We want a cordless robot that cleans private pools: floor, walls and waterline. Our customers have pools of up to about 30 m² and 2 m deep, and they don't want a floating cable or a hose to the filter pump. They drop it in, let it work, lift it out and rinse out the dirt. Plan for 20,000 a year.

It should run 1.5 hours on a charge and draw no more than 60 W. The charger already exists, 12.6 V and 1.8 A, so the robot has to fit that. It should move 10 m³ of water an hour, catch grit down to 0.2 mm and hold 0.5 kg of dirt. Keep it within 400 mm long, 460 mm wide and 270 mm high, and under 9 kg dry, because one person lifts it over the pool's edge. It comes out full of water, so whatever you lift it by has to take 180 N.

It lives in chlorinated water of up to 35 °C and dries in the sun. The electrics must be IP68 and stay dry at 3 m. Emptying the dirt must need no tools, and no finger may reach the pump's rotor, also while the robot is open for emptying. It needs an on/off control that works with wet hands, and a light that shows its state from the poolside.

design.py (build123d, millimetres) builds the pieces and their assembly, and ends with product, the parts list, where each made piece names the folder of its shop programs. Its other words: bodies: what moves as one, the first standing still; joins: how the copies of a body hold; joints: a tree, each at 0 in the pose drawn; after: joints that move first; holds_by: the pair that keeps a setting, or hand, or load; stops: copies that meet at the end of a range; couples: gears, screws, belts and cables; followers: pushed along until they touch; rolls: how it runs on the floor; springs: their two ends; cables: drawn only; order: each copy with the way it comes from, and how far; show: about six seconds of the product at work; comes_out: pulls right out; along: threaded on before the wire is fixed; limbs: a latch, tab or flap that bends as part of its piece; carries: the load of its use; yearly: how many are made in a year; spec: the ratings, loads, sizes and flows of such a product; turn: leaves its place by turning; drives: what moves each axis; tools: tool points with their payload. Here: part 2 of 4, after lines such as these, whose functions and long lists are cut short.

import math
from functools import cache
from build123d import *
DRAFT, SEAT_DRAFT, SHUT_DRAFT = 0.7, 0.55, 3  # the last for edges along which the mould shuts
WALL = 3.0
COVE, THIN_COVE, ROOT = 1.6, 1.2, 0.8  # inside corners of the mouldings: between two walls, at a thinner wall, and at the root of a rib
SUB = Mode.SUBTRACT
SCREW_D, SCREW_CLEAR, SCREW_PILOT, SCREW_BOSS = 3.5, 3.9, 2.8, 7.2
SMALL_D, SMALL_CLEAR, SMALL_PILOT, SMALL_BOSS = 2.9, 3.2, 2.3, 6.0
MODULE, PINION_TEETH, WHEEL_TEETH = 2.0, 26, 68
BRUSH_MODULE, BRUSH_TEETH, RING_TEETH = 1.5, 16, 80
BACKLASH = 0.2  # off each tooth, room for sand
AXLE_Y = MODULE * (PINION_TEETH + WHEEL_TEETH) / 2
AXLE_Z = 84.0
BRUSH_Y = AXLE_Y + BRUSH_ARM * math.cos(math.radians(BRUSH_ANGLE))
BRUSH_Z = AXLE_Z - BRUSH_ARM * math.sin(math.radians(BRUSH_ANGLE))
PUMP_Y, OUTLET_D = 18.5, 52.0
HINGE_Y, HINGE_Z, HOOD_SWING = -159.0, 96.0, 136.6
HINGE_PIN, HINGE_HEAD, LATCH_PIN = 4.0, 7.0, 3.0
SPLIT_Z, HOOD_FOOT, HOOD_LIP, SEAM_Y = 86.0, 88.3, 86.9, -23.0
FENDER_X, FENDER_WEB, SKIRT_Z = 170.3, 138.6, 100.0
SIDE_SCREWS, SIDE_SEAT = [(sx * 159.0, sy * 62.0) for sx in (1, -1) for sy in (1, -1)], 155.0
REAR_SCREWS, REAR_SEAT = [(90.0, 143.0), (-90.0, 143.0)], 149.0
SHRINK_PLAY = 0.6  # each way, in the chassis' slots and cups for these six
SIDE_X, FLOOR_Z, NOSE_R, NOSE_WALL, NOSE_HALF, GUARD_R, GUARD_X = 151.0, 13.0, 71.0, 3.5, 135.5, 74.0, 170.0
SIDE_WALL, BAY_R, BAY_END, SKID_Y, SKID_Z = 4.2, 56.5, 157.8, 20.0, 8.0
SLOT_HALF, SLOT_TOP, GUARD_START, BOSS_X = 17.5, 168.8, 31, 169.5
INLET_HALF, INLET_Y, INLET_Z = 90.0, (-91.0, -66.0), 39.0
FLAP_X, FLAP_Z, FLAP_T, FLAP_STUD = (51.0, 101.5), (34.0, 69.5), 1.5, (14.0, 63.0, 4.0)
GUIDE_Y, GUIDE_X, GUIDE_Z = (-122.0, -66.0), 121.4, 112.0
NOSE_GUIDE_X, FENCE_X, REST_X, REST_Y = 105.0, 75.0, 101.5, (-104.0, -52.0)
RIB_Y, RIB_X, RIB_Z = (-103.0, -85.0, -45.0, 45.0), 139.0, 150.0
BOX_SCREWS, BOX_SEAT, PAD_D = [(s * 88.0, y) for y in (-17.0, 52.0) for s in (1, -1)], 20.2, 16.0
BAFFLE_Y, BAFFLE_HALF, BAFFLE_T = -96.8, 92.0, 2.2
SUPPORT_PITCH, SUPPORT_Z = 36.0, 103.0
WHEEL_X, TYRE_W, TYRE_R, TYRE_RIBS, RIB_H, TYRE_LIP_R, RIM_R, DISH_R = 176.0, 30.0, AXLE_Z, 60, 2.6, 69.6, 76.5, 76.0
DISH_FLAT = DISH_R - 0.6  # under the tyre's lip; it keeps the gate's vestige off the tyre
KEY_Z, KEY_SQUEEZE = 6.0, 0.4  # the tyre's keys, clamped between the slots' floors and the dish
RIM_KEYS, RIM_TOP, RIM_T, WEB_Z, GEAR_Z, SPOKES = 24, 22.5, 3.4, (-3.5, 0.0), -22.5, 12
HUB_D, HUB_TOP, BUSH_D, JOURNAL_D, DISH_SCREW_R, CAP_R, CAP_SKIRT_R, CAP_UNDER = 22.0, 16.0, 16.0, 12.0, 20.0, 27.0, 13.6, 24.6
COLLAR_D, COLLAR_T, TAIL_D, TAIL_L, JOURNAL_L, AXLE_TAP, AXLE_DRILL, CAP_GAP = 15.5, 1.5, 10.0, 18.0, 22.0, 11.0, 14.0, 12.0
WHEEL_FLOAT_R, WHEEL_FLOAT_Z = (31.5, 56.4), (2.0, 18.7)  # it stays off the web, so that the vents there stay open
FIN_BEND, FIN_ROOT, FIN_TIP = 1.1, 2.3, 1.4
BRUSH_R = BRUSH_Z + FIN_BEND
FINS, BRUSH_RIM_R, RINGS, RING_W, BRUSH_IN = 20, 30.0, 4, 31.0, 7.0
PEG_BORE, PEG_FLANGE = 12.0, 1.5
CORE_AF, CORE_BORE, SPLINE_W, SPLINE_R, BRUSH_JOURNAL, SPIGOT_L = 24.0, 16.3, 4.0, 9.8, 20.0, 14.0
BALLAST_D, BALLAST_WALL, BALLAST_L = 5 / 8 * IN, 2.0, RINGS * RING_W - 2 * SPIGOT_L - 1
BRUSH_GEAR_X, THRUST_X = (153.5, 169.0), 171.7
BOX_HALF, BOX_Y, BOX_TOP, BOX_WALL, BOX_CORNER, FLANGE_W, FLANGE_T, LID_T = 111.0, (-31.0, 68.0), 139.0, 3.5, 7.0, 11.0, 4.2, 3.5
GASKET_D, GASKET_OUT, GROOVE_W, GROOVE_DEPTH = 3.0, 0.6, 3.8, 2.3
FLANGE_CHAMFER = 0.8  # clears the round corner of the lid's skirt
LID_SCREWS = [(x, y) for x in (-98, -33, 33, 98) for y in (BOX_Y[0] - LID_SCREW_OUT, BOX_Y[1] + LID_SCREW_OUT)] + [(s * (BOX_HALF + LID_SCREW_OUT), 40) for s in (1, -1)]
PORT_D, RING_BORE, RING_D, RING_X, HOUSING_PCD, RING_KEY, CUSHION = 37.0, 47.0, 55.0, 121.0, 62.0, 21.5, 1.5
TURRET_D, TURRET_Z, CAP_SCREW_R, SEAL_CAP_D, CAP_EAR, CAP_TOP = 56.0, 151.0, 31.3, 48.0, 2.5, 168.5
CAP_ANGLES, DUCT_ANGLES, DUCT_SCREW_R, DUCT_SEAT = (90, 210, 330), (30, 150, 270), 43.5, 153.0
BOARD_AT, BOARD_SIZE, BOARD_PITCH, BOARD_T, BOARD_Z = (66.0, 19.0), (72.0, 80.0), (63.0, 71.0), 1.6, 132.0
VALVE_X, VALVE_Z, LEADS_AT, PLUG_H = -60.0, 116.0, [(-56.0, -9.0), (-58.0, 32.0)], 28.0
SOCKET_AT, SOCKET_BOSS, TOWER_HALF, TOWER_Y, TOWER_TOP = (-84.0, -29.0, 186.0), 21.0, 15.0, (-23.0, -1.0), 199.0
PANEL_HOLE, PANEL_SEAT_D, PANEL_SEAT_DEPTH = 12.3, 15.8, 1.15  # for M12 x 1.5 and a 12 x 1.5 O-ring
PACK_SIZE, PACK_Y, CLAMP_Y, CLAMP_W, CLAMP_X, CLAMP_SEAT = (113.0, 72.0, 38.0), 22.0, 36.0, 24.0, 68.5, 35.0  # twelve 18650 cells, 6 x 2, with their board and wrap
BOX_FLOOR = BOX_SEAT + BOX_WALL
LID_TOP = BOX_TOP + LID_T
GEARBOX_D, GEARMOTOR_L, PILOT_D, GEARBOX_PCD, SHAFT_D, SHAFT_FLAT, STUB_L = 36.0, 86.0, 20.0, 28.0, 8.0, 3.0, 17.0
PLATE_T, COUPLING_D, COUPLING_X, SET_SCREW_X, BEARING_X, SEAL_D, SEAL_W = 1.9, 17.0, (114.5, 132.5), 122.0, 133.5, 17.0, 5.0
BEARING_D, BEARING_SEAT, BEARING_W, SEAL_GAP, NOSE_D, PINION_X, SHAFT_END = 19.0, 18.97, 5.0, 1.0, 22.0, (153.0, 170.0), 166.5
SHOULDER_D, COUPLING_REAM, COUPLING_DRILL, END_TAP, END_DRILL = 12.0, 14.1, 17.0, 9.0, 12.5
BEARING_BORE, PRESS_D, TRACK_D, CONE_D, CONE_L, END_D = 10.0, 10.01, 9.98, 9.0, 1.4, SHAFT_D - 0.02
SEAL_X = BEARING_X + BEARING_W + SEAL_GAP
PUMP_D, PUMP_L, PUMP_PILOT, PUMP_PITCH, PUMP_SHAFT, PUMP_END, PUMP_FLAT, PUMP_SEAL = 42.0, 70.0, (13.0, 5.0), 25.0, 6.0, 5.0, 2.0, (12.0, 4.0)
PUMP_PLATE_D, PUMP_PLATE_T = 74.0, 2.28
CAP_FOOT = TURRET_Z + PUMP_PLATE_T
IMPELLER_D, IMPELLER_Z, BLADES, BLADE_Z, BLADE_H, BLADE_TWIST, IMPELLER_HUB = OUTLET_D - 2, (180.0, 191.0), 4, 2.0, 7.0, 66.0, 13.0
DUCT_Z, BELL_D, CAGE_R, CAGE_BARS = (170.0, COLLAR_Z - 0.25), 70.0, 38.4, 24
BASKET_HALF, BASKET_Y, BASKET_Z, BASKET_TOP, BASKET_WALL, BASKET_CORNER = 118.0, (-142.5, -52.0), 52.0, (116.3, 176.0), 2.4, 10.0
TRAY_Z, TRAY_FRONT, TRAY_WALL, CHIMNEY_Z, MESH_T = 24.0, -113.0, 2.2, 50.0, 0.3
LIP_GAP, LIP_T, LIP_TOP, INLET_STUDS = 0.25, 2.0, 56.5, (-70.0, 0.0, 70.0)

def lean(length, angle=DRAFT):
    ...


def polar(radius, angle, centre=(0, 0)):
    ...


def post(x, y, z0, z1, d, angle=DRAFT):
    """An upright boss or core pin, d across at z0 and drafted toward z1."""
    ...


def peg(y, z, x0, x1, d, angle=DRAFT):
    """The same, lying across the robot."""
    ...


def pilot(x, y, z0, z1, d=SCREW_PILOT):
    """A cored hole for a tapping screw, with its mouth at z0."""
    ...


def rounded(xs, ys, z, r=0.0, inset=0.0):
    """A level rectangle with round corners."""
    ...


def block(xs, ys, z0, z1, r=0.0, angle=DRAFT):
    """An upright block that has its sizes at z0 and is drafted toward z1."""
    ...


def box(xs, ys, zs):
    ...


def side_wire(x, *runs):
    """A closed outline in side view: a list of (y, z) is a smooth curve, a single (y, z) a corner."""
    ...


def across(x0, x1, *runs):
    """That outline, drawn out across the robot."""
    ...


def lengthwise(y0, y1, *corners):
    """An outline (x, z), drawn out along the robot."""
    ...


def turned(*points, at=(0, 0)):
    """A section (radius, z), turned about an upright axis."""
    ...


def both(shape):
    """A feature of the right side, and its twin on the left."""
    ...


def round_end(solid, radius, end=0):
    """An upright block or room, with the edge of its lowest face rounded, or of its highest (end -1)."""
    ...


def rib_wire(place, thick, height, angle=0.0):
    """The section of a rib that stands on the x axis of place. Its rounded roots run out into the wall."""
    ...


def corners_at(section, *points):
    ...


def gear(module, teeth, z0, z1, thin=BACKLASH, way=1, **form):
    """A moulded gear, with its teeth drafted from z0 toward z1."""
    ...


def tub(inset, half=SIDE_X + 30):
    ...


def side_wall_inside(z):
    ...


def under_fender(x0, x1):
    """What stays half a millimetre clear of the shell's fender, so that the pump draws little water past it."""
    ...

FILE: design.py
def arc_band(centre, r0, r1, a0, a1, x0, x1):
    """A curved guard that stands out from the side wall, drafted for the slide."""
    def wire(x, inset):
        turn = math.copysign(math.degrees(inset / r0), a1 - a0)
        inner, outer = ([Vector(x, *polar(r, a, centre)) for a in (a0 + turn, (a0 + a1) / 2, a1 - turn)] for r in (r0 + inset, r1 - inset))
        return Wire([Edge.make_three_point_arc(*inner), Edge.make_line(inner[2], outer[2]), Edge.make_three_point_arc(*outer[::-1]), Edge.make_line(outer[0], inner[0])])
    return Solid.make_loft([wire(x0, 0), wire(x1, lean(x1 - x0, 0.6))], ruled=True)


def nose_window(xs, zs, angle=1.5):
    """A prism that the front slide draws out of the nose."""
    wire = lambda y, inset: Wire.make_polygon([(xs[0] + inset, y, zs[0] + inset), (xs[1] - inset, y, zs[0] + inset), (xs[1] - inset, y, zs[1] - inset), (xs[0] + inset, y, zs[1] - inset)])
    return Solid.make_loft([wire(-168, 0), wire(-128, lean(40, angle))], ruled=True)


def nose_drum(r, half=140):
    return peg(-AXLE_Y, FLOOR_Z + NOSE_R, -half, half, 2 * r, 0)


def drain_slots():
    middle = sum(FLAP_X) / 2
    return [nose_window((middle + k * 14.5 - 5.5, middle + k * 14.5 + 5.5), (41, 56)) for k in (-1, 0, 1)]


def stud(x, d, y0, y1, d1=None):
    place = Plane((x, y0, FLAP_STUD[1]), z_dir=(0, y1 - y0, 0))
    return Solid.make_cone(d / 2, d1 / 2, abs(y1 - y0), place) if d1 else Solid.make_cylinder(d / 2, abs(y1 - y0), place)


def unit_slot(grow=0.0):
    """The slot in each side wall that the motor box's shafts go down."""
    half, low = SLOT_HALF + grow, AXLE_Z
    points = [(-half - lean(100, 0.6), low + 100), (-half, low), (0, low - half), (half, low), (half + lean(100, 0.6), low + 100)]
    return lambda x: Wire([Edge.make_line((x, *points[0]), (x, *points[1])), Edge.make_three_point_arc(*((x, *p) for p in points[1:4])),
                           Edge.make_line((x, *points[3]), (x, *points[4])), Edge.make_line((x, *points[4]), (x, *points[0]))])


def inlet(grow, z0, z1, angle=1.0):
    return block((-INLET_HALF - grow, INLET_HALF + grow), (INLET_Y[0] - grow, INLET_Y[1] + grow), z0, z1, 5 + grow, angle)


def oblong(at, *rows):
    """A slot through rows of (z, width). It points at the robot's middle: however shell and chassis shrink, the six of them fit and centre the shell."""
    def wire(z, r):
        place = Plane((*at, z), x_dir=(*at, 0))
        ends = [[place.from_local_coords(polar(s * r, a, (s * SHRINK_PLAY, 0))) for a in (-90, 0, 90)] for s in (1, -1)]
        return Wire([edge for end, after in zip(ends, ends[::-1]) for edge in (Edge.make_three_point_arc(*end), Edge.make_line(end[2], after[0]))])
    return Solid.make_loft([wire(z, width / 2) for z, width in rows], ruled=True)


def screw_slot(at, seat):
    return oblong(at, (seat - WALL - 1, SCREW_CLEAR), (seat, SCREW_CLEAR))


def wall_rib(y, thick, reach, top):
    """An upright rib inside the right side wall; it stands out to x = reach."""
    wire = lambda z: rib_wire(Plane((side_wall_inside(z), y, z), x_dir=(0, 1, 0), z_dir=(0, 0, 1)), thick - 2 * lean(z - FLOOR_Z, 0.55), side_wall_inside(z) - reach - lean(z - FLOOR_Z, 0.55))
    return Solid.make_loft([wire(FLOOR_Z), wire(top)], ruled=True)


def round_sides(room):
    """A room between the side walls, with round corners along both."""
    return room.solid().fillet(COVE, [edge for face in room.faces() if abs(face.normal_at().X) > 0.99 for edge in face.edges()])


def baffle_slot(grow=0.0):
    return block((-BAFFLE_HALF - 0.9 - grow, BAFFLE_HALF + 0.9 + grow), (BAFFLE_Y - BAFFLE_T / 2 - grow, BAFFLE_Y + BAFFLE_T / 2 + grow), FLOOR_Z, FLOOR_Z + NOSE_WALL + 0.5, 1, -1)


def nose_step(r, x, sweep):
    """Where the nose steps out into the gear guard: out to the radius r from x on."""
    section = Face(Wire.make_polygon([(u, -AXLE_Y - v, AXLE_Z) for u, v in ((x - 5, r - 7), (x, r), (SIDE_X - 2, r), (SIDE_X - 2, r - 7))]))
    axle = Axis((0, -AXLE_Y, AXLE_Z), (1, 0, 0))
    return Solid.revolve(section.rotate(axle, -4), sweep + 4, axle)


def rooted(guard):
    """A guard, pad or boss on the side wall's outside, with a round root."""
    size = guard.bounding_box()
    patch = box((SIDE_X - 2, SIDE_X), (size.min.Y - 2, size.max.Y + 2), (size.min.Z - 2, size.max.Z + 2))
    joined = (guard + patch).solid()
    return joined.fillet(THIN_COVE, new_edges(guard, patch, combined=joined))


def side_wall():
    """The right side wall, with its gear guards, screw pads and bosses."""
    inner = SIDE_X - SIDE_WALL - COVE - 1
    with BuildPart() as wall:
        with BuildSketch(Plane.YZ.offset(inner)):
            with Locations((-AXLE_Y, AXLE_Z), (AXLE_Y, AXLE_Z)):
                Circle(GUARD_R - 1.5)
            with Locations((0, FLOOR_Z)):
                Rectangle(2 * AXLE_Y, 100, align=(Align.CENTER, Align.MIN))
        extrude(amount=SIDE_X - inner)
        add(box((140, 160), (-200, 200), (SPLIT_Z - 0.2, 200)), mode=SUB)
        add(under_fender(inner, SIDE_X) & box((140, 160), (-200, 200), (SPLIT_Z - 1, 200)))
        for s in (1, -1):
            centre, way = (s * AXLE_Y, AXLE_Z), 90 - 90 * s
            gear_room = peg(*centre, SIDE_X - 0.05, GUARD_X + 1, 2 * (GUARD_R - WALL + 0.1), -0.6)
            gear_room = gear_room.fillet(COVE, gear_room.faces().sort_by(Axis.X)[0].edges())
            add((arc_band(centre, GUARD_R - 2 * WALL, GUARD_R + 0.1, way + s * 4, way - s * 108, SIDE_X - 2, GUARD_X) - gear_room) & box((130, 180), (-200, 200), (0, SPLIT_Z - 0.2)))
            add(rooted(arc_band(centre, GUARD_R - WALL + 0.1, GUARD_R + 0.1, way + s * (180 - GUARD_START), way + s * 121, SIDE_X - 1, GUARD_X - 1)))
            riser = lambda x, d: side_wire(x, (s * (52.2 + d), 145), (s * (55.4 - d), 145.5), (s * (55.4 - d), SIDE_SEAT - WALL), (s * (71 - d), SIDE_SEAT - WALL), (s * (71 - d), SIDE_SEAT), (s * (52.2 + d), SIDE_SEAT))
            add(rooted(Solid.make_loft([riser(SIDE_X - 1, 0), riser(GUARD_X - 1, 0.2)], ruled=True)))
            add(rooted(arc_band(centre, GUARD_R - WALL + 0.1, GUARD_R - 0.3, way + s * 109.5, way + s * 86, SIDE_X - 1, GUARD_X - 1)))
            add(rooted(peg(*centre, SIDE_X - 1, BOSS_X, TAIL_D + 8)))
            for angle in (0, 90, 180, 270):
                gusset = Solid.make_loft([Wire.make_polygon([(x, y, z) for y, z in ((6, -t), (reach, -t), (reach, t), (6, t))]) for x, reach, t in ((SIDE_X - 1, 24, 1.2), (BOSS_X - 2, 9.6, 0.9))], ruled=True)
                add(gusset.rotate(Axis.X, angle).translate((0, *centre)))
        add(peg(BRUSH_Y, BRUSH_Z, SIDE_X - 1, BRUSH_GEAR_X[0] - 0.5, BRUSH_JOURNAL + 6))
    return wall.part

def make_chassis():
    """The grey lower tub: nose with its drains, floor with the inlet, brush bay, side walls and gear guards."""
    wedge = lambda z0, x0, z1, x1: Solid.extrude(Face(Wire.make_polygon([(-x0, -210, z0), (x0, -210, z0), (x1, -210, z1), (-x1, -210, z1)])), (0, 420, 0))
    inside = wedge(FLOOR_Z - 4, side_wall_inside(FLOOR_Z), 190, side_wall_inside(190))
    with BuildPart() as chassis:
        plan = block((-FENDER_WEB - 1, FENDER_WEB + 1), (100, BAY_END), 113, 0, 3.5, 0).fuse(box((-SIDE_X, SIDE_X), (-220, BAY_END - 1.5), (0, 113)), *both(across(FENDER_WEB + 0.5, SIDE_X, (150, 0), (164, 0), (164, 99.8), (156, 107), (150, 107))))
        add((tub(0, SIDE_X - 2) - box((-160, 160), (-180, -150), (SPLIT_Z - 0.2, 210))) & plan)
        add(both(side_wall()) + both(nose_step(GUARD_R + 0.1, NOSE_HALF + 1.5, 108) - box((130, 160), (-200, 0), (SPLIT_Z - 0.2, 100))))
        room = (tub(1).fuse(*both(nose_step(GUARD_R - WALL, NOSE_HALF + 3.8, 112))).clean() & inside).solid()
        foot = room.edges().filter_by(Axis.X).sort_by_distance((0, BRUSH_Y - BAY_R, FLOOR_Z))[0]
        corners = [edge for edge in room.edges() if abs(edge.center().X) > SIDE_X - 5 and edge.center().Z < 120 and abs(edge.center().Y) < 160 and edge.length > 20]
        add([room.fillet(COVE, [foot, *corners]), box((-160, 160), (-180, -140), (SPLIT_Z - 0.2, 190)) & inside], mode=SUB)
        add(round_sides((box((-160, 160), (60, 200), (0, 120)) - tub(0)) & wedge(0, side_wall_inside(125), 113, side_wall_inside(FLOOR_Z))), mode=SUB)
        within = tub(0.5).fuse(*both(nose_step(GUARD_R - WALL / 2, NOSE_HALF + 2.6, 106)))
        # Inside: inlet chimney, basket guides and rests, hinge lugs, pads and bosses
        add(inlet(2.6, FLOOR_Z + 1, INLET_Z - 3))
        fillet(chassis.edges(Select.NEW), THIN_COVE)
        add(inlet(2.2, INLET_Z - 3, INLET_Z, 30))
        add([inlet(0, FLOOR_Z - 1, INLET_Z + 1), baffle_slot()], mode=SUB)
        ramp = lengthwise(-150, 0, (GUIDE_X - 2, 0), (GUIDE_X - 2, GUIDE_Z - 32), (GUIDE_X + 10, GUIDE_Z), (160, GUIDE_Z), (160, 0))
        for y in GUIDE_Y:
            add(both(wall_rib(y, 3.2, GUIDE_X - 1, GUIDE_Z) & ramp & within))
        # Ramped ribs bring the basket in from 8 off, fore and aft, and the motor box onto its screw holes
        fore, aft = (y + s * (LIP_GAP + LIP_T + 0.2) for y, s in zip(BASKET_Y, (-1, 1)))
        (box_fore, box_aft), box_side, foot = (BOX_Y[0] + 1, BOX_Y[1] - 1), BOX_HALF - 1, FLOOR_Z + 1
        ribs = [(NOSE_GUIDE_X, 35, [(fore, 35), (fore - 0.4, 64), (fore - 11, 85), (-166, 85), (-166, 35)]),
                (FENCE_X, foot, [(aft, foot), (aft + 0.5, 58), (aft + 8.5, 74), (box_fore - 7, 74), (box_fore - 0.15, 28), (box_fore, foot)]),
                (FENCE_X, foot, [(box_aft, foot), (box_aft + 0.15, 26), (box_aft + 3.5, 40), (box_aft + 3.5, foot)])]
        for x, z, outline in ribs:
            add(both(across(x - 2, x + 2, *outline) & block((x - 1.4, x + 1.4), (-180, 80), z, 90, angle=0.55) & within))
        fence = lengthwise(-30, 60, (box_side, foot), (box_side + 0.15, 26), (box_side + 5, 38), (box_side + 7, 38), (box_side + 11, foot))
        add([rib for _, y in BOX_SCREWS[::2] for rib in both(fence & block((100, 130), (y - 1.2, y + 1.2), foot, 40))])
        # A ridge follows the swing of the hood's foot; the open hood lies on its front slope
        nose, lip = -AXLE_Y - NOSE_R, SPLIT_Z - 0.2
        add(across(-134.5, 134.5, (nose + 0.1, lip - 1), (nose + 0.1, lip), (nose + 1.5, lip + 0.85), (nose + 3.2, lip + 0.1), (nose + 3.2, lip - 1)))
        add([rib for y in RIB_Y for rib in both(wall_rib(y, 3.8, RIB_X, RIB_Z) & within)])
        rest = rib_wire(Plane((REST_X, REST_Y[1], FLOOR_Z + NOSE_WALL), x_dir=(1, 0, 0), z_dir=(0, -1, 0)), WALL, TRAY_Z - FLOOR_Z, DRAFT)
        add(both(Solid.extrude(Face(rest), (0, REST_Y[0] - REST_Y[1], 0)) & block((REST_X - 4, REST_X + 4), REST_Y, FLOOR_Z + 2, TRAY_Z)))
        lug = across(134, 142, (HINGE_Y - 7, 30), (HINGE_Y - 7, SPLIT_Z - 0.2), (HINGE_Y - 4.1, SPLIT_Z - 0.2), (HINGE_Y - 3.9, HINGE_Z + 2), (HINGE_Y - 1.6, HINGE_Z + 4.8), (HINGE_Y + 2.5, HINGE_Z + 4.8),
                     (HINGE_Y + 6, HINGE_Z + 2), (HINGE_Y + 14, SPLIT_Z - 2), (HINGE_Y + 15, 30))
        add(both(lug & block((134.85, 140.75), (-170, -140), 30, 102, angle=0.55) & within))
        for x, y in BOX_SCREWS:
            add(post(x, y, FLOOR_Z + 1, BOX_SEAT, PAD_D, 2))
            add([post(x, y, FLOOR_Z - 1, BOX_SEAT - WALL, 10, 3), post(x, y, FLOOR_Z, 25, SCREW_CLEAR, 0)], mode=SUB)
        for x, y in REAR_SCREWS:
            add(post(x, y, 104, REAR_SEAT, 14) & tub(0.5))
            fillet(chassis.edges(Select.NEW), COVE)
            add([post(x, y, 100, REAR_SEAT - WALL, 9), screw_slot((x, y), REAR_SEAT)], mode=SUB)
        for s in (1, -1):
            y = BRUSH_Y + s * SUPPORT_PITCH / 2
            add([post(0, y, SUPPORT_Z + 3.5, end, SCREW_BOSS + 0.6) for end in (SUPPORT_Z, SUPPORT_Z + 13)])
            add(pilot(0, y, SUPPORT_Z, SUPPORT_Z + 11), mode=SUB)
        cup = lambda at, z: oblong(at, (z - 1, 11.6), (z + 2.5, 11.4)) - oblong(at, (z - 1, 7.5), (z + 1.2, 7.6), (z + 2.5, 9.2))  # takes a boss of the shell
        add([cup(at, seat) for places, seat in ((SIDE_SCREWS, SIDE_SEAT), (REAR_SCREWS, REAR_SEAT)) for at in places])
        # Skids that keep the floor off drain covers
        for x in (-60, 0, 60):
            add(peg(SKID_Y, SKID_Z + 13, x - 3, x + 3, 26.4, 0) & block((x - 1.8, x + 1.8), (0, 40), FLOOR_Z + 1, SKID_Z, angle=1.5))
        # Drains: a recess for each flap, three slots, two stud holes
        add(both(nose_window((FLAP_X[0] - 0.3, FLAP_X[1] + 0.3), (FLAP_Z[0], FLAP_Z[1] + 0.3)) - nose_drum(NOSE_R - FLAP_T - 0.3)), mode=SUB)
        add([s for slot in drain_slots() for s in both(slot)], mode=SUB)
        add([s for k in (1, -1) for s in both(stud(sum(FLAP_X) / 2 + k * FLAP_STUD[0], FLAP_STUD[2], -170, -150))], mode=SUB)
        # Through the side walls
        add(both(Solid.extrude(Face(unit_slot()(140)), (20, 0, 0))), mode=SUB)
        add([s for y in (AXLE_Y, -AXLE_Y) for s in both(peg(y, AXLE_Z, BOSS_X, BOSS_X - TAIL_L - 1, TAIL_D - 0.08, 0))], mode=SUB)
        add(both(peg(BRUSH_Y, BRUSH_Z, 160, 140, BRUSH_JOURNAL + 0.4, 0)), mode=SUB)
        add(both(peg(HINGE_Y, HINGE_Z, 153, 134, HINGE_PIN - 0.04, 0)) + both(peg(HINGE_Y, HINGE_Z, SIDE_X, SIDE_X - 2, HINGE_HEAD + 0.05, 37.5)), mode=SUB)
        mouths = [(AXLE_Y, AXLE_Z, BOSS_X, TAIL_D), (-AXLE_Y, AXLE_Z, BOSS_X, TAIL_D), (BRUSH_Y, BRUSH_Z, BRUSH_GEAR_X[0] - 0.5, BRUSH_JOURNAL + 0.4)]
        add([s for y, z, x, d in mouths for s in both(peg(y, z, x, x - 1.2, d + 1, 30))], mode=SUB)  # lead-ins
        add([screw_slot(at, SIDE_SEAT) for at in SIDE_SCREWS], mode=SUB)
    return chassis.part


def make_drain_flap():
    """A rubber flap, flush in the nose. Suction shuts it; it lets the water out when the robot is lifted."""
    half, (reach, z, d) = (FLAP_X[1] - FLAP_X[0]) / 2, FLAP_STUD
    inside = -AXLE_Y - math.sqrt((NOSE_R - NOSE_WALL) ** 2 - (FLOOR_Z + NOSE_R - z) ** 2)
    with BuildPart() as flap:
        add((nose_drum(NOSE_R - 0.25) - nose_drum(NOSE_R - FLAP_T - 0.25)) & nose_window((0.4 - half, half - 0.4), (FLAP_Z[0] + 0.7, FLAP_Z[1] - 0.5)))
        for x in (-reach, reach):
            add(stud(x, d - 0.1, -170, inside + 1) & nose_drum(NOSE_R - 1))
            add(stud(x, d + 1.4, inside + 1, inside + 4, 2.4))
    return flap.part


def baffle_section():
    """A blade with a head that lies on the floor, and a barb that catches under it."""
    half, top, under = BAFFLE_T / 2, FLOOR_Z + NOSE_WALL + 0.1, FLOOR_Z + 0.05
    return [(2.4, top), (half, top), (half, SKID_Z), (-0.2, SKID_Z), (-half - 0.6, under - 0.35), (-half - 0.6, under), (-half, under), (-half, top), (-4, top + 0.25), (-4, top + 1.8), (2.4, top + 1.8)]


def make_baffle():
    """A soft lip on the inlet's far side from the brush; it stops the dirt under the mouth."""
    with BuildPart() as baffle:
        with BuildSketch(Plane.YZ):
            Polygon(*baffle_section(), align=None)
        extrude(amount=BAFFLE_HALF, both=True)
    return baffle.part


# ---------------------------------------------------------------- wheels and brush, each about its own z

def rim_keys(grow, top):
    return [block((RIM_R - 1.3 - grow, RIM_R + 1), (-3 - grow, 3 + grow), KEY_Z, top, angle=-DRAFT).rotate(Axis.Z, 360 * k / RIM_KEYS) for k in range(RIM_KEYS)]


def make_wheel():
    """Rim, web and hub, with the gear ring behind: outer teeth for the pinion, inner teeth for the brush."""
    with BuildPart() as wheel:
        with BuildSketch(Plane.XZ) as section:
            Polygon((BUSH_D / 2, WEB_Z[0]), (RIM_R - 1.2, WEB_Z[0]), (RIM_R, WEB_Z[0] + 1.2), (RIM_R - 0.3, RIM_TOP), (RIM_R - RIM_T, RIM_TOP), (RIM_R - RIM_T - 0.3, WEB_Z[1]),
                    (HUB_D / 2 + 0.2, WEB_Z[1]), (HUB_D / 2, HUB_TOP), (BUSH_D / 2 - lean(HUB_TOP - WEB_Z[0], SEAT_DRAFT), HUB_TOP), align=None)
            fillet(corners_at(section, (RIM_R - RIM_T, WEB_Z[1]), (HUB_D / 2, WEB_Z[1])), COVE)
        revolve(axis=Axis.Z)
        spoke = Solid.extrude(Face(rib_wire(Plane((HUB_D / 2 - 1, 0, WEB_Z[1]), x_dir=(0, 1, 0), z_dir=(1, 0, 0)), 2.4, HUB_TOP - 3, DRAFT)), (RIM_R - HUB_D / 2 - 1, 0, 0))
        add([spoke.rotate(Axis.Z, 360 * k / SPOKES) for k in range(SPOKES)])
        with BuildSketch(Plane.XY.offset(WEB_Z[1])):
            with PolarLocations(DISH_SCREW_R, 3):
                Circle(SCREW_BOSS / 2 + 0.2)
        extrude(amount=HUB_TOP + 0.5 - WEB_Z[1], taper=DRAFT)
        add([pilot(*polar(DISH_SCREW_R, 120 * k), HUB_TOP + 0.5, WEB_Z[1] + 1) for k in range(3)], mode=SUB)
        add([post(*polar(52, (k + 0.5) * 360 / SPOKES), WEB_Z[1], WEB_Z[0], 6, 1) for k in range(SPOKES)], mode=SUB)  # vents
        add(rim_keys(0.1, RIM_TOP + 1), mode=SUB)
        add(gear(MODULE, WHEEL_TEETH, WEB_Z[0], GEAR_Z, turn=180 / WHEEL_TEETH) - gear(BRUSH_MODULE, RING_TEETH, WEB_Z[0], GEAR_Z, -BACKLASH, -1, tip=1.05, root=0.75))
    return wheel.part


def make_wheel_dish():
    """The light grey face of a wheel: a shallow dome, a cone up to the tyre's lip, and a well for the cap."""
    floor, well = HUB_TOP + 0.5, CAP_R + 0.5
    with BuildPart() as dish:
        with BuildSketch(Plane.XZ) as section:
            with BuildLine():
                Polyline((well + 0.7, 25.9), (well, 25.4), (well - 0.2, floor + 2.4), (CAP_SKIRT_R + 0.9, floor + 2.4), (CAP_SKIRT_R + 0.15, floor + 1.2), (CAP_SKIRT_R + 0.15, floor), (well + 2, floor), (well + 2.2, 22.9))
                ThreePointArc((well + 2.2, 22.9), (46, 20.8), (63.4, 17.6))
                Polyline((63.4, 17.6), (69.6, RIM_TOP), (DISH_R, RIM_TOP), (DISH_R - 0.1, 25), (68.6, 25), (62.6, 20.6))
                ThreePointArc((62.6, 20.6), (46, 23.8), (well + 0.7, 25.9))
            make_face()
            fillet(corners_at(section, (well, floor + 2.4), (well + 2.2, 22.9), (62.6, 20.6), (69.6, RIM_TOP)), COVE)
            fillet(corners_at(section, (well + 2, floor), (63.4, 17.6)), COVE + 2.4)
        revolve(axis=Axis.Z)
        with Locations((0, 0, floor + 2.4)), PolarLocations(DISH_SCREW_R, 3):
            Hole(SCREW_CLEAR / 2, 3)
        add(block((DISH_FLAT, DISH_R + 2), (-15, 15), RIM_TOP, RIM_TOP + 3, angle=-DRAFT), mode=SUB)
    return dish.part


def cap_gaps(z0, z1):
    """Two crossed slots part the cap's skirt into four fingers."""
    return [block((-CAP_SKIRT_R - 4, CAP_SKIRT_R + 4), (-CAP_GAP / 2, CAP_GAP / 2), z0, z1, angle=1).rotate(Axis.Z, a) for a in (0, 90)]


def make_hub_cap():
    """A round cap. Its fingers snap through the dish with about 25 N; their return face of 40 degrees lets go at about 40."""
    catch, seat, r, bead = HUB_TOP + 0.63, HUB_TOP + 2.92, CAP_SKIRT_R, 0.65
    with BuildPart() as cap:
        with BuildSketch(Plane.XZ):
            with BuildLine():
                ThreePointArc((0, 28), (14, 27.5), (CAP_R - 0.6, 26.1))
                Polyline((CAP_R - 0.6, 26.1), (CAP_R, 25.4), (CAP_R, CAP_UNDER), (r, CAP_UNDER), (r, seat + 1.3), (r + 1.8, seat + 1.1), (r + 1.8, seat), (r, seat - 0.05), (r, catch), (r + bead, catch - bead / lean(1, 40)),
                         (r + bead, catch - 1.1), (r - 0.3, catch - 3.2), (r - 1.1, catch - 3.2), (r - 1.3, 25.1), (0, 25.6), (0, 28))
            make_face()
        revolve(axis=Axis.Z)
        add(cap_gaps(catch - 4, CAP_UNDER), mode=SUB)
        add(block((-2.5, 2.5), (-CAP_R - 1, 0.8 - CAP_R), CAP_UNDER, 28, angle=-1), mode=SUB)  # a notch to pry at
    return cap.part


def make_tyre():
    """A soft tyre with cross ribs, buttoned over the edge of the dish. The dish's screws clamp its keys in the rim's slots, so it is not stretched and its tread keeps its size."""
    pitch = 360 / TYRE_RIBS

    def tread(z, sink):
        root, tip = TYRE_R - RIB_H - sink * 0.75, TYRE_R - sink
        return Wire.make_polygon([(*polar(r, (k + share) * pitch), z) for k in range(TYRE_RIBS) for r, share in ((root, -0.33), (tip, -0.06), (tip, 0.06), (root, 0.33))])

    with BuildPart() as tyre:
        add(Solid.make_loft([tread(0, 1.2), tread(2, 0), tread(TYRE_W - 2, 0.45), tread(TYRE_W, 1.7)], ruled=True))
        with BuildSketch(Plane.XZ):
            Polygon((0, 0), (RIM_R, 0), (RIM_R - 0.3, 25.05), (TYRE_LIP_R - 0.1, 25.05), (TYRE_LIP_R, TYRE_W - 0.8), (TYRE_LIP_R + 0.8, TYRE_W), (0, TYRE_W), align=None)
        revolve(axis=Axis.Z, mode=SUB)
        add(rim_keys(0, RIM_TOP + KEY_SQUEEZE))
    return tyre.part


def make_wheel_float():
    """A foam ring, shut between a wheel's web and its dish, with a slot for each spoke. The four lift the robot with 3.5 N."""
    (bore, edge), (low, top) = WHEEL_FLOAT_R, WHEEL_FLOAT_Z
    inset = lean(top - low, 1)
    with BuildPart() as foam:
        add(turned((bore, low), (edge, low), (edge - inset, top), (bore - inset, top)))
        add([block((bore - 4, edge + 4), (-1.45, 1.45), low - 1, HUB_TOP - 2.8, angle=1).rotate(Axis.Z, 360 * k / SPOKES) for k in range(SPOKES)], mode=SUB)
    return foam.part


def make_wheel_bush():
    """A flanged bush, pressed into the hub from behind."""
    bore, low = JOURNAL_D / 2 + 0.1, BOSS_X + COLLAR_T + 0.2 - WHEEL_X
    with BuildPart() as bush:
        with BuildSketch(Plane.XZ):
            Polygon((bore + 0.4, low), (10.5, low), (10.5, WEB_Z[0]), (BUSH_D / 2 + 0.04, WEB_Z[0]), (BUSH_D / 2 + 0.04 - lean(HUB_TOP - WEB_Z[0], SEAT_DRAFT), HUB_TOP),
                    (BUSH_D / 2 - 0.6, HUB_TOP + 0.6), (bore, HUB_TOP + 0.6), (bore, low + 0.4), align=None)
        revolve(axis=Axis.Z)
    return bush.part


def make_stub_axle():
    """z = 0 is the collar's seat. The tail, whose knurl isn't drawn, is pressed into the chassis; the end is tapped M6."""
    end = COLLAR_T + JOURNAL_L
    with BuildPart() as axle:
        with BuildSketch(Plane.XZ):
            Polygon((0, -TAIL_L), (TAIL_D / 2 - 0.8, -TAIL_L), (TAIL_D / 2, 0.8 - TAIL_L), (TAIL_D / 2, 0), (COLLAR_D / 2, 0), (COLLAR_D / 2, COLLAR_T), (JOURNAL_D / 2, COLLAR_T),
                    (JOURNAL_D / 2, end - 0.5), (JOURNAL_D / 2 - 0.5, end), (3, end), (3, end - AXLE_TAP), (2.5, end - AXLE_TAP), (2.5, end - AXLE_DRILL), (0, end - AXLE_DRILL - 1.5), align=None)
        revolve(axis=Axis.Z)
    return axle.part


def d_bar(d, flat, z0, z1, flats=1):
    """A round bar with a flat toward +x, or with one on each side."""
    return post(0, 0, z0, z1, d, 0) - both(box((flat, d), (-d, d), (z0 - 1, z1 + 1)))[:flats]


def d_hole(d, flat, z0, z1, flats=1):
    """A cored hole for such a bar, drafted from its middle toward both ends, with a lead-in at z0."""
    middle = (z0 + z1) / 2
    section = d_bar(d, flat, middle, z1, flats).faces().sort_by(Axis.Z)[0]
    mouth = Solid.extrude_taper(section.translate((0, 0, z0 + 0.7 - middle)), (0, 0, -0.7), -30)
    return [mouth, *(Solid.extrude_taper(section, (0, 0, end - middle), -SEAT_DRAFT) for end in (z0, z1))]


def make_pinion():
    """z = 0 is its inner face. It sits on the output shaft's two flats."""
    width, seat = PINION_X[1] - PINION_X[0], SHAFT_END + 0.2 - PINION_X[0]
    rim = MODULE * (PINION_TEETH / 2 - 1.25) - 3
    with BuildPart() as pinion:
        add(gear(MODULE, PINION_TEETH, 0, width))
        add(turned((7, WALL), (rim - 0.2, WALL), (rim, width), (0, width), (0, seat), (6.8, seat)), mode=SUB)
        for k in range(6):
            add(block((6, rim + 1), (-1, 1), WALL, seat - 3).rotate(Axis.Z, 60 * k))
        add(d_hole(SHAFT_D + 0.02, SHAFT_FLAT + 0.01, 0, seat, 2), mode=SUB)
    return pinion.part


def hexagon(af, z):
    return Wire.make_polygon([(*polar(af / math.sqrt(3), 30 + 60 * k), z) for k in range(6)])


def splined(grow):
    """The section inside the brush core: a round bore with six keyways."""
    with BuildSketch() as section:
        Circle(CORE_BORE / 2 + grow)
        with PolarLocations(SPLINE_R / 2, 6, 30):
            Rectangle(SPLINE_R + 2 * grow, SPLINE_W + 2 * grow)
    return section.sketch


def make_brush_core():
    with BuildPart() as core:
        with BuildSketch():
            RegularPolygon(CORE_AF / 2, 6, major_radius=False, rotation=30)
            add(splined(0), mode=SUB)
        extrude(amount=RINGS * RING_W)
    return core.part


def make_brush_ring():
    """A soft ring of round-tipped fins on a webbed hub; four of them make half of the brush."""
    def fins(z, thin):
        root, tip, edges = FIN_ROOT / 2 - thin, FIN_TIP / 2 - thin, []
        for k in range(FINS):
            at = lambda r, side, step=0: Vector(r, side, z).rotate(Axis.Z, 360 * (k + step) / FINS)
            foot, end = BRUSH_RIM_R - thin, BRUSH_R - FIN_TIP / 2
            edges += [Edge.make_line(at(foot, -root), at(end, -tip)), Edge.make_three_point_arc(at(end, -tip), at(end + tip, 0), at(end, tip)),
                      Edge.make_line(at(end, tip), at(foot, root)), Edge.make_line(at(foot, root), at(foot, -root, 1))]
        return Wire(edges)

    middle, thin = RING_W / 2, lean(RING_W / 2, 0.6)
    with BuildPart() as ring:
        add(Solid.make_loft([fins(-middle, thin), fins(0, 0), fins(middle, thin)], ruled=True))
        for s in (1, -1):
            add(post(0, 0, s * 2, s * middle, 2 * BRUSH_RIM_R - 9, -DRAFT), mode=SUB)
            add(Solid.make_loft([hexagon(CORE_AF + 7.4, s * 2), hexagon(CORE_AF + 7, s * middle)], ruled=True))
        add(Solid.make_loft([hexagon(CORE_AF - 0.3, -middle), hexagon(CORE_AF - 0.7, 0), hexagon(CORE_AF - 0.3, middle)], ruled=True), mode=SUB)
    return ring.part


def make_ballast():
    """A tube, shut in each brush core. It helps to balance the floats under the deck and holds the brush down.

    With the wheels' floats, the robot rises with 1.5 N under water when empty, and sinks with 1.5 N when full.

    On a wall, jet and suction press it on with 6.5 N, which at a friction of 0.5 carries either and 1 N of drag.
    """
    with BuildPart() as tube:
        with BuildSketch():
            Circle(BALLAST_D / 2)
            Circle(BALLAST_D / 2 - BALLAST_WALL, mode=SUB)
        extrude(amount=BALLAST_L)
    return tube.part


def spigot():
    """Pressed into an end of the brush core, which lies at z = 0; its tip is a cone that finds the bore before the keys do."""
    with BuildPart() as plug:
        extrude(splined(0.045), amount=-SPIGOT_L, taper=SEAT_DRAFT)
        add(turned((0, 0), (11, 0), (11, 4.5 - SPIGOT_L), (CORE_BORE / 2 - 0.7, -SPIGOT_L), (0, -SPIGOT_L)), mode=Mode.INTERSECT)
    return plug.part


def make_brush_bush():
    """Plugs the core's inner end, keyways and all, and runs on the support's peg; a hole in its floor floods the core."""
    with BuildPart() as bush:
        add([spigot(), post(0, 0, 0, PEG_FLANGE, 22)])
        add([post(0, 0, PEG_FLANGE, 2 - SPIGOT_L, PEG_BORE, SEAT_DRAFT), post(0, 0, PEG_FLANGE, PEG_FLANGE - 1, PEG_BORE + 1, 30), post(0, 0, 2 - SPIGOT_L, -SPIGOT_L, 6)], mode=SUB)
    return bush.part


def make_brush_gear():
    """Gear, journal and splined spigot in one; z counts from the end of the brush core."""
    start = BRUSH_IN + RINGS * RING_W
    z0, z1 = (x - start for x in BRUSH_GEAR_X)
    with BuildPart() as cog:
        add(gear(BRUSH_MODULE, BRUSH_TEETH, z0, z1))
        add(post(0, 0, z0, 0, BRUSH_JOURNAL, 0.55))
        add(spigot())
        add(post(0, 0, z1, THRUST_X - start, 18.6))  # the wheel's web keeps the brush in by this ring
        add([post(0, 0, THRUST_X - start, 2.5, 15), post(0, 0, 2.5, -11.5, 11.5)], mode=SUB)
    return cog.part


def make_brush_support():
    """Hangs from the middle of the brush bay and carries the inner ends of both cores."""
    foot, reach, collar, tip = SUPPORT_Z, SUPPORT_PITCH / 2 + 5, BRUSH_IN - PEG_FLANGE - 0.4, BRUSH_IN + SPIGOT_L - 3.2
    with BuildPart() as support:
        for s in (1, -1):
            stem = lambda x, d: side_wire(x, (BRUSH_Y - 11 + d, BRUSH_Z), (BRUSH_Y + 11 - d, BRUSH_Z), (BRUSH_Y + 11 - d, foot - 1), (BRUSH_Y - 11 + d, foot - 1))
            add(Solid.make_loft([stem(0, 0), stem(s * 1.8, 0.05)], ruled=True))
            add(box((0, s * 4.5), (BRUSH_Y - reach, BRUSH_Y + reach), (foot - WALL, foot)))
            add([peg(BRUSH_Y, BRUSH_Z, 0, s * 1.8, 24), peg(BRUSH_Y, BRUSH_Z, 0, s * collar, 14.6)])
            add([peg(BRUSH_Y, BRUSH_Z, s * collar, s * (tip - 1), PEG_BORE - 0.25, SEAT_DRAFT), peg(BRUSH_Y, BRUSH_Z, s * (tip - 1), s * tip, PEG_BORE - 0.5, 30)])
            add(peg(BRUSH_Y, BRUSH_Z, s * tip, s * 1.3, 7.8), mode=SUB)
        add([post(0, BRUSH_Y + s * SUPPORT_PITCH / 2, foot + 1, foot - WALL - 1, SCREW_CLEAR, 0) for s in (1, -1)], mode=SUB)
    return support.part


# ---------------------------------------------------------------- the sealed unit

def box_plan(grow, z0, z1, angle=0.6):
    return block((-BOX_HALF - grow, BOX_HALF + grow), (BOX_Y[0] - grow, BOX_Y[1] + grow), z0, z1, BOX_CORNER + grow, angle)


def housing_screws():
    return [polar(HOUSING_PCD / 2, 45 + 90 * k, (0, AXLE_Z)) for k in range(4)]


def panel_hole(depth=5.0):
    """For a socket or the valve, with a seat for its O-ring under the round flange; z = 0 is the wet face."""
    return turned((0, -depth), (PANEL_HOLE / 2, -depth), (PANEL_HOLE / 2, -PANEL_SEAT_DEPTH), (PANEL_SEAT_D / 2, -PANEL_SEAT_DEPTH), (PANEL_SEAT_D / 2 + 0.1, 1), (0, 1))


def on_box_front(depth=0.0):
    """The relief valve's place on the drafted wall that faces the basket bay."""
    return Location((VALVE_X, BOX_Y[0] + lean(BOX_TOP - VALVE_Z, 0.6), VALVE_Z), (90.6, 0, 0)) * Location((0, 0, -depth))


def on_tower(depth=0.0):
    """The charging socket's place: it looks forward from under the deck's edge, over the basket."""
    return Location(SOCKET_AT, (90, 0, 0)) * Location((0, 0, -depth))


def make_motor_box():
    """The dry housing: a tub with a gasket groove, a port on each side for a drive cartridge, and the relief valve in front."""
    pack_x, pack_y = PACK_SIZE[0] / 2 + 0.5, PACK_SIZE[1] / 2 + 0.5
    with BuildPart() as tub:
        add(round_end(box_plan(0, BOX_TOP, BOX_SEAT), WALL))
        add(box_plan(FLANGE_W, BOX_TOP, BOX_TOP - FLANGE_T))
        fillet(tub.faces().filter_by(lambda face: abs(face.center().Z - BOX_TOP + FLANGE_T) < 0.01)[0].inner_wires()[0].edges(), COVE)
        chamfer(tub.faces().sort_by(Axis.Z)[-1].edges(), FLANGE_CHAMFER)
        add(both(peg(0, AXLE_Z, BOX_HALF - 6, RING_X, RING_D + 0.4)))
        fillet(tub.edges(Select.NEW), COVE)
        add([s for at in housing_screws() for s in both(peg(*at, BOX_HALF - 3, RING_X, 8.4))])
        for x, y in LID_SCREWS:
            wall_at = (min(max(x, 1 - BOX_HALF), BOX_HALF - 1), min(max(y, BOX_Y[0] + 1), BOX_Y[1] - 1))
            tie = ((x - 1, x + 1), (y, wall_at[1])) if wall_at[0] == x else ((x, wall_at[0]), (y - 1, y + 1))
            add([post(x, y, BOX_TOP - 2, BOX_TOP - 13, SCREW_BOSS + 0.2), block(*tie, BOX_TOP - 2, BOX_TOP - 12)])
        add(round_end(box_plan(-BOX_WALL, BOX_TOP, BOX_FLOOR), COVE), mode=SUB)
        add(box_plan(GASKET_OUT + GROOVE_W / 2, BOX_TOP, BOX_TOP - GROOVE_DEPTH, 2) - box_plan(GASKET_OUT - GROOVE_W / 2, BOX_TOP, BOX_TOP - 3, -2), mode=SUB)
        add([pilot(x, y, BOX_TOP, BOX_TOP - 10.5) for x, y in LID_SCREWS], mode=SUB)
        # Ports: two flats at the foot of each ring key the motor plate. An O-ring on the floor presses it against the housing, whatever the depths come to
        keys = [box((BOX_HALF - 3, BOX_HALF + PLATE_T - 0.5), (-30, 30), (AXLE_Z + s * RING_KEY, AXLE_Z + s * 30)) for s in (1, -1)]
        add(both(peg(0, AXLE_Z, RING_X, BOX_HALF - CUSHION, RING_BORE + 0.2).cut(*keys)) + both(peg(0, AXLE_Z, RING_X, BOX_HALF - 7, PORT_D + 0.4)), mode=SUB)
        add([s for at in housing_screws() for s in both(peg(*at, RING_X, RING_X - 10.2, SCREW_PILOT + 0.1, SEAT_DRAFT))], mode=SUB)
        add(on_box_front() * panel_hole(), mode=SUB)
        # Floor: blind bosses for the chassis and the battery clamp, fences round the battery
        add([post(x, y, BOX_FLOOR - 1, BOX_SEAT + 13, SCREW_BOSS + 0.2) for x, y in BOX_SCREWS] + both(post(CLAMP_X, CLAMP_Y, BOX_FLOOR - 1, CLAMP_SEAT, SCREW_BOSS + 0.2)))
        add([pilot(x, y, BOX_SEAT, BOX_SEAT + 10.6) for x, y in BOX_SCREWS] + both(pilot(CLAMP_X, CLAMP_Y, CLAMP_SEAT, BOX_FLOOR)), mode=SUB)
        add([block((-40, 40), (PACK_Y + s * pack_y, PACK_Y + s * (pack_y + 2)), BOX_FLOOR - 1, BOX_FLOOR + 8) for s in (1, -1)])
        add(both(block((pack_x, pack_x + 2), (PACK_Y - 28, PACK_Y - 2), BOX_FLOOR - 1, BOX_FLOOR + 8)))
    return tub.part


def make_lid_gasket():
    """A round silicone cord, moulded endless; z = 0 is its middle."""
    with BuildPart() as gasket:
        path = rounded((-BOX_HALF - GASKET_OUT, BOX_HALF + GASKET_OUT), (BOX_Y[0] - GASKET_OUT, BOX_Y[1] + GASKET_OUT), 0, BOX_CORNER + GASKET_OUT)
        with BuildSketch(Plane(path @ 0, x_dir=(0, 0, 1), z_dir=path % 0)):
            Circle(GASKET_D / 2)
        sweep(path=path)
    return gasket.part

def round_pump(r, angles):
    return [polar(r, a, (0, PUMP_Y)) for a in angles]


def board_screws():
    return [(BOARD_AT[0] + sx * BOARD_PITCH[0] / 2, BOARD_AT[1] + sy * BOARD_PITCH[1] / 2) for sx in (1, -1) for sy in (1, -1)]


def tower(inset=0.0):
    """Lifts the charging socket out of the wet bay; its foot reaches to the rib over the gasket."""
    xs = (SOCKET_AT[0] - TOWER_HALF + inset, SOCKET_AT[0] + TOWER_HALF - inset)
    foot = block(xs, (BOX_Y[0] + 0.5 + inset, TOWER_Y[0] + 8), BOX_TOP, LID_TOP + 5 - inset)
    shaft = block(xs, (TOWER_Y[0] + inset, TOWER_Y[1] - inset), BOX_TOP, TOWER_TOP - inset, 5 - inset, 1)
    return [round_end(shaft, WALL + ROOT - inset, -1), foot]


def socket_boss():
    return on_tower() * post(0, 0, 0, SOCKET_AT[1] - TOWER_Y[0] - WALL, SOCKET_BOSS, -1)


def make_box_lid(bore=12.0):
    """Carries the pump on its turret, the board, the sockets of the two wet leads and the charging socket, for which bore is tapped M12 x 1.5."""
    with BuildPart() as lid:
        add(round_end(box_plan(FLANGE_W + 2.6, BOX_TOP - 9, LID_TOP, 1), 2.5, -1))
        add(round_end(box_plan(FLANGE_W + 0.45, BOX_TOP - 9, BOX_TOP, 1), THIN_COVE, -1), mode=SUB)
        add(post(0, PUMP_Y, LID_TOP, TURRET_Z, TURRET_D + 0.2))
        fillet(lid.edges().filter_by(GeomType.CIRCLE).filter_by(lambda edge: edge.is_closed).sort_by(Axis.Z)[0], COVE)
        add(tower()[0])
        fillet(lid.edges(Select.NEW).filter_by(lambda edge: edge.center().Z > LID_TOP - 0.1), COVE)
        add([tower()[1], socket_boss()])
        add([post(*at, LID_TOP, TURRET_Z, SCREW_BOSS + 0.6) for at in round_pump(CAP_SCREW_R, CAP_ANGLES)])
        add([post(*at, DUCT_SEAT, LID_TOP, SCREW_BOSS + 0.2, -DRAFT) for at in round_pump(DUCT_SCREW_R, DUCT_ANGLES)])
        add([post(*at, BOX_TOP, BOARD_Z, SMALL_BOSS + 0.2) for at in board_screws()])
        fillet(lid.edges().filter_by(GeomType.CIRCLE).filter_by(lambda edge: edge.radius < 5 and edge.is_closed and BOX_TOP - 0.1 < edge.center().Z < LID_TOP + 0.1), ROOT)
        add(box_plan(1, LID_TOP, LID_TOP + 5) - box_plan(-1.2, LID_TOP - 1, LID_TOP + 6, -DRAFT))  # a rib over the gasket
        add(both(block((TURRET_D / 2 - 1, BOX_HALF), (PUMP_Y - 1.1, PUMP_Y + 1.1), LID_TOP, LID_TOP + 5)))
        add([round_end(post(0, PUMP_Y, BOX_TOP, TURRET_Z - LID_T, TURRET_D - 2 * LID_T), COVE, -1), post(0, PUMP_Y, TURRET_Z - LID_T, TURRET_Z, PUMP_D + 0.4), *tower(WALL)], mode=SUB)
        add(turned((23.35, TURRET_Z), (23.4, TURRET_Z - 1.5), (26, TURRET_Z - 1.5), (26.05, TURRET_Z), at=(0, PUMP_Y)), mode=SUB)  # for a 47 x 2 O-ring
        add([pilot(*at, TURRET_Z, TURRET_Z - 9.4) for at in round_pump(CAP_SCREW_R, CAP_ANGLES)], mode=SUB)
        add([pilot(*at, DUCT_SEAT, DUCT_SEAT - 11.7) for at in round_pump(DUCT_SCREW_R, DUCT_ANGLES)], mode=SUB)
        add([pilot(*at, BOARD_Z, BOARD_Z + 8.6, SMALL_PILOT) for at in board_screws()], mode=SUB)
        add([post(*at, BOX_TOP, LID_TOP, SCREW_CLEAR, 0) for at in LID_SCREWS] + [panel_hole().translate((*at, LID_TOP)) for at in LEADS_AT], mode=SUB)
        add([on_tower() * panel_hole(PANEL_SEAT_DEPTH + 0.3), on_tower() * post(0, 0, 0, -12, bore, 0)], mode=SUB)
    return lid.part


def make_battery_clamp():
    half, top = PACK_SIZE[0] / 2 + 1, BOX_FLOOR + PACK_SIZE[2] + 1.4
    ys = (CLAMP_Y - CLAMP_W / 2, CLAMP_Y + CLAMP_W / 2)
    with BuildPart() as clamp:
        add([block((-half - 3.5, half + 3.5), ys, CLAMP_SEAT, top + 2.5, 2, SHUT_DRAFT), block((-CLAMP_X - 6, CLAMP_X + 6), ys, CLAMP_SEAT, CLAMP_SEAT + WALL, 4, 1)])
        add(block((-half - 1, half + 1), (0, 70), CLAMP_SEAT, top, angle=SHUT_DRAFT), mode=SUB)
        add(both(post(CLAMP_X, CLAMP_Y, CLAMP_SEAT, CLAMP_SEAT + WALL, SCREW_CLEAR, 0)), mode=SUB)
    return clamp.part


def make_battery_pad():
    with BuildPart() as pad:
        with BuildSketch():
            RectangleRounded(PACK_SIZE[0] - 12, CLAMP_W - 4, 2)
        extrude(amount=2)
    return pad.part


def make_control_board():
    with BuildPart() as board:
        with BuildSketch():
            RectangleRounded(*BOARD_SIZE, 3)
            with GridLocations(*BOARD_PITCH, 2, 2):
                Circle(1.6, mode=SUB)
        extrude(amount=BOARD_T)
    return board.part


def make_motor_plate():
    with BuildPart() as plate:
        with BuildSketch():
            Circle(RING_BORE / 2 - 0.25)
            Rectangle(RING_BORE, 2 * RING_KEY - 0.3, mode=Mode.INTERSECT)
            Circle(PILOT_D / 2 + 0.05, mode=SUB)
            with PolarLocations(GEARBOX_PCD / 2, 4, 45):
                Circle(1.65, mode=SUB)
        extrude(amount=PLATE_T)
    return plate.part


def make_pump_plate():
    """Carries the pump motor and closes the turret. Its rim lies in the intake's stream, which takes the motor's heat."""
    with BuildPart() as plate:
        with BuildSketch():
            Circle(PUMP_PLATE_D / 2)
            Circle(PUMP_PILOT[0] / 2 + 0.05, mode=SUB)
            with PolarLocations(PUMP_PITCH / 2, 2):
                Circle(1.7, mode=SUB)
            with PolarLocations(CAP_SCREW_R, 3, CAP_ANGLES[0]):
                Circle(SCREW_CLEAR / 2, mode=SUB)
        extrude(amount=PUMP_PLATE_T)
    return plate.part


def make_shaft_housing(stock=0.0):
    """Closes a port of the box. It seats the motor plate and holds the bearing and, clear of that, two lip seals; z = 0 is the flange.

    stock is what the moulding leaves in both seats, to be bored out.
    """
    spigot, bearing = BOX_HALF + PLATE_T - RING_X, BEARING_X - RING_X
    shoulder, floor, end = bearing + BEARING_W, SEAL_X + 2 * SEAL_W - RING_X, PINION_X[0] - 1 - RING_X
    with BuildPart() as housing:
        with BuildSketch(Plane.XZ) as section:
            Polygon((20.3, spigot), (RING_BORE / 2 - 0.7, spigot), (RING_BORE / 2 - 0.2, spigot + 0.5), (RING_BORE / 2 - 0.1, 0), (24.2, 0), (24.25, 1.5), (26.85, 1.5), (26.9, 0), (29, 0), (28.9, 3.5), (21, 3.5), (13.4, 9),
                    (11.6, end - 7), (NOSE_D / 2 + 0.03, end - 7), (NOSE_D / 2 + 0.03 - lean(6.5, SEAT_DRAFT), end - 0.5), (NOSE_D / 2 - 0.5, end), (TRACK_D / 2 + 0.6, end), (TRACK_D / 2 + 0.6, floor),
                    (SEAL_D / 2 - 1.6 * stock, floor), (SEAL_D / 2 - stock, shoulder + 0.8 + stock), (SEAL_D / 2 + 0.3, shoulder),
                    (BEARING_SEAT / 2 - 1.4 * stock, shoulder), (BEARING_SEAT / 2 - stock, bearing + stock), (10, bearing - 0.5), (10.2, 7), (20.1, 0.2), align=None)
            fillet(corners_at(section, (21, 3.5), (13.4, 9), (20.1, 0.2)), 2 * COVE)
            fillet(corners_at(section, (RING_BORE / 2, 0), (24.25, 1.5), (26.85, 1.5)), 0.4)
        revolve(axis=Axis.Z)
        with BuildSketch():
            with PolarLocations(HOUSING_PCD / 2, 4, 45):
                Circle(4)
        extrude(amount=3.5, taper=1)
        with BuildSketch():
            with PolarLocations(HOUSING_PCD / 2, 4, 45):
                Circle(SCREW_CLEAR / 2)
        extrude(amount=4, taper=-1, mode=SUB)
    return housing.part


def make_output_shaft():
    """z = 0 is the coupling's face. Bored for the gearbox's shaft; the far end has two flats for the pinion and is tapped M4.

    The seals pass that end without touching it, and ride up a cone of 20 degrees onto their track.
    """
    hub, step, seat, flat, end = (x - COUPLING_X[0] for x in (COUPLING_X[1], BEARING_X, SEAL_X - 0.5, PINION_X[0], SHAFT_END))
    bore = SHAFT_D / 2 + 0.01
    with BuildPart() as shaft:
        with BuildSketch(Plane.XZ):
            Polygon((bore, 0.3), (bore + 0.3, 0), (COUPLING_D / 2 - 0.5, 0), (COUPLING_D / 2, 0.5), (COUPLING_D / 2, hub), (SHOULDER_D / 2, hub), (SHOULDER_D / 2, step), (PRESS_D / 2, step), (PRESS_D / 2, seat),
                    (TRACK_D / 2, seat + 0.3), (TRACK_D / 2, flat - CONE_L), (CONE_D / 2, flat), (END_D / 2, flat), (END_D / 2, end - 0.5), (END_D / 2 - 0.5, end),
                    (2, end), (2, end - END_TAP), (1.65, end - END_TAP), (1.65, end - END_DRILL + 1), (0, end - END_DRILL),
                    (0, COUPLING_DRILL), (3.9, COUPLING_DRILL - 2.35), (3.9, COUPLING_REAM), (bore, COUPLING_REAM), align=None)
        revolve(axis=Axis.Z)
        add(both(box((SHAFT_FLAT, 10), (-10, 10), (flat, end + 1))), mode=SUB)
        add(peg(0, SET_SCREW_X - COUPLING_X[0], 0, 10, 4, 0), mode=SUB)
    return shaft.part


def make_slot_cover():
    """The light panel between the wheels. It closes the chassis slot and carries the nose of the shaft housing."""
    inner, face = PINION_X[0] - 8, side_wall_inside(AXLE_Z - SLOT_HALF) - 0.15
    plate = lambda grow, x0, x1: Solid.make_loft([unit_slot(grow)(x0), unit_slot(grow - lean(x1 - x0, 1))(x1)], ruled=True)
    with BuildPart() as cover:
        add([plate(-0.15, face, SIDE_X), plate(3, face, inner)])
        add(plate(-2.8, inner, SIDE_X - 2.6), mode=SUB)
        add(peg(0, AXLE_Z, SIDE_X - 1, inner, NOSE_D + 9.5))
        add(box((140, 160), (-30, 30), (SLOT_TOP, 200)), mode=SUB)
        add(peg(0, AXLE_Z, inner, SIDE_X, NOSE_D - 0.04, SEAT_DRAFT), mode=SUB)
    return cover.part


def make_seal_cap():
    """Covers the pump motor's screws and holds two lip seals; z = 0 is the plate's top.

    Its hub is a light press on the motor's pilot. One core pin forms that seat and the seals' bore, so the seals are centred on the shaft.
    """
    bore, seat, top, edge = PUMP_SEAL[0] / 2, PUMP_PILOT[0] / 2 - 0.02, CAP_TOP - CAP_FOOT, SEAL_CAP_D / 2
    with BuildPart() as cap:
        with BuildSketch(Plane.XZ):
            Polygon((16, 0), (17.65, 0), (17.7, 1.5), (20.3, 1.5), (20.35, 0), (edge, 0), (edge - 0.1, WALL), (17, 5.6), (9.2, 6.2), (9, top - 1), (8, top), (PUMP_SHAFT / 2 + 0.5, top), (PUMP_SHAFT / 2 + 0.5, top - 3),
                    (bore - lean(2 * PUMP_SEAL[1], SEAT_DRAFT), top - 3), (bore, top - 3 - 2 * PUMP_SEAL[1]), (seat, 3), (seat, 0.6), (seat + 0.4, 0.2), (9, 0.2), (9.2, 3.2), (15.8, 3), align=None)
        revolve(axis=Axis.Z)
        add([block((edge - 2, CAP_SCREW_R + 4.6), (-4.6, 4.6), 0, CAP_EAR, 4.4, 1).rotate(Axis.Z, a) for a in CAP_ANGLES])
        add([post(*polar(CAP_SCREW_R, a), 0, CAP_EAR, SCREW_CLEAR + 0.3, 0) for a in CAP_ANGLES], mode=SUB)
    return cap.part


def blade_wire(section, angle, rise):
    """A section (radius, z), turned and raised from a blade's leading edge; z = None stays at the impeller's foot."""
    return Wire.make_polygon([(*polar(r, angle), 0 if z is None else BLADE_Z + rise + z) for r, z in section])


def helical(section):
    """One copy for each blade of a section, swept up along the blades' helix."""
    sweep = Solid.make_loft([blade_wire(section, BLADE_TWIST * k / 6, BLADE_H * k / 6) for k in range(7)])
    return [sweep.rotate(Axis.Z, 360 * k / BLADES) for k in range(BLADES)]


def under_blades(reach):
    """What lies under the blades, and under the ramp from the top of each down to the next."""
    section = [(4, None), (reach, None), (reach, 0.04 * reach - 1.6), (4, -1.45)]
    ramp = Solid.make_loft([blade_wire(section, BLADE_TWIST, BLADE_H), blade_wire(section, 360 / BLADES, 0)], ruled=True)
    return helical(section) + [ramp.rotate(Axis.Z, 360 * k / BLADES) for k in range(BLADES)]


def make_impeller():
    """Four right-handed blades of 38 mm pitch. Turned clockwise from above, they lift 10 m3/h at 3000 rpm with a fifth of slip.

    The swirl takes 0.06 N m, and drag and seals 0.03. The hub is clamped between two washers.
    """
    height, root, tip = IMPELLER_Z[1] - IMPELLER_Z[0], IMPELLER_HUB / 2 - 1, IMPELLER_D / 2
    with BuildPart() as impeller:
        add(post(0, 0, 0, height, IMPELLER_HUB))
        add([room & post(0, 0, 0, height, IMPELLER_HUB + 0.1, -DRAFT) for room in under_blades(tip)])  # drafted the other way
        add(helical([(root, -1.5), (tip, -0.7), (tip, 0.7), (root, 1.5)]))
        add(d_hole(PUMP_END + 0.02, PUMP_FLAT + 0.01, 0, height), mode=SUB)
    return impeller.part


def duct_section(inset):
    throat, bell, (low, high) = OUTLET_D / 2 + inset, BELL_D / 2 + inset, DUCT_Z
    return [(bell, low), (throat + 3, low + 5.5 + inset * 0.4), (throat + 0.25, low + 11 + inset * 0.2), (throat, high)]


def cage_room(grow=0.0):
    return post(0, 0, DUCT_Z[0], DUCT_SEAT - 1, 2 * (CAGE_R + grow) - 1.6, -SHUT_DRAFT)
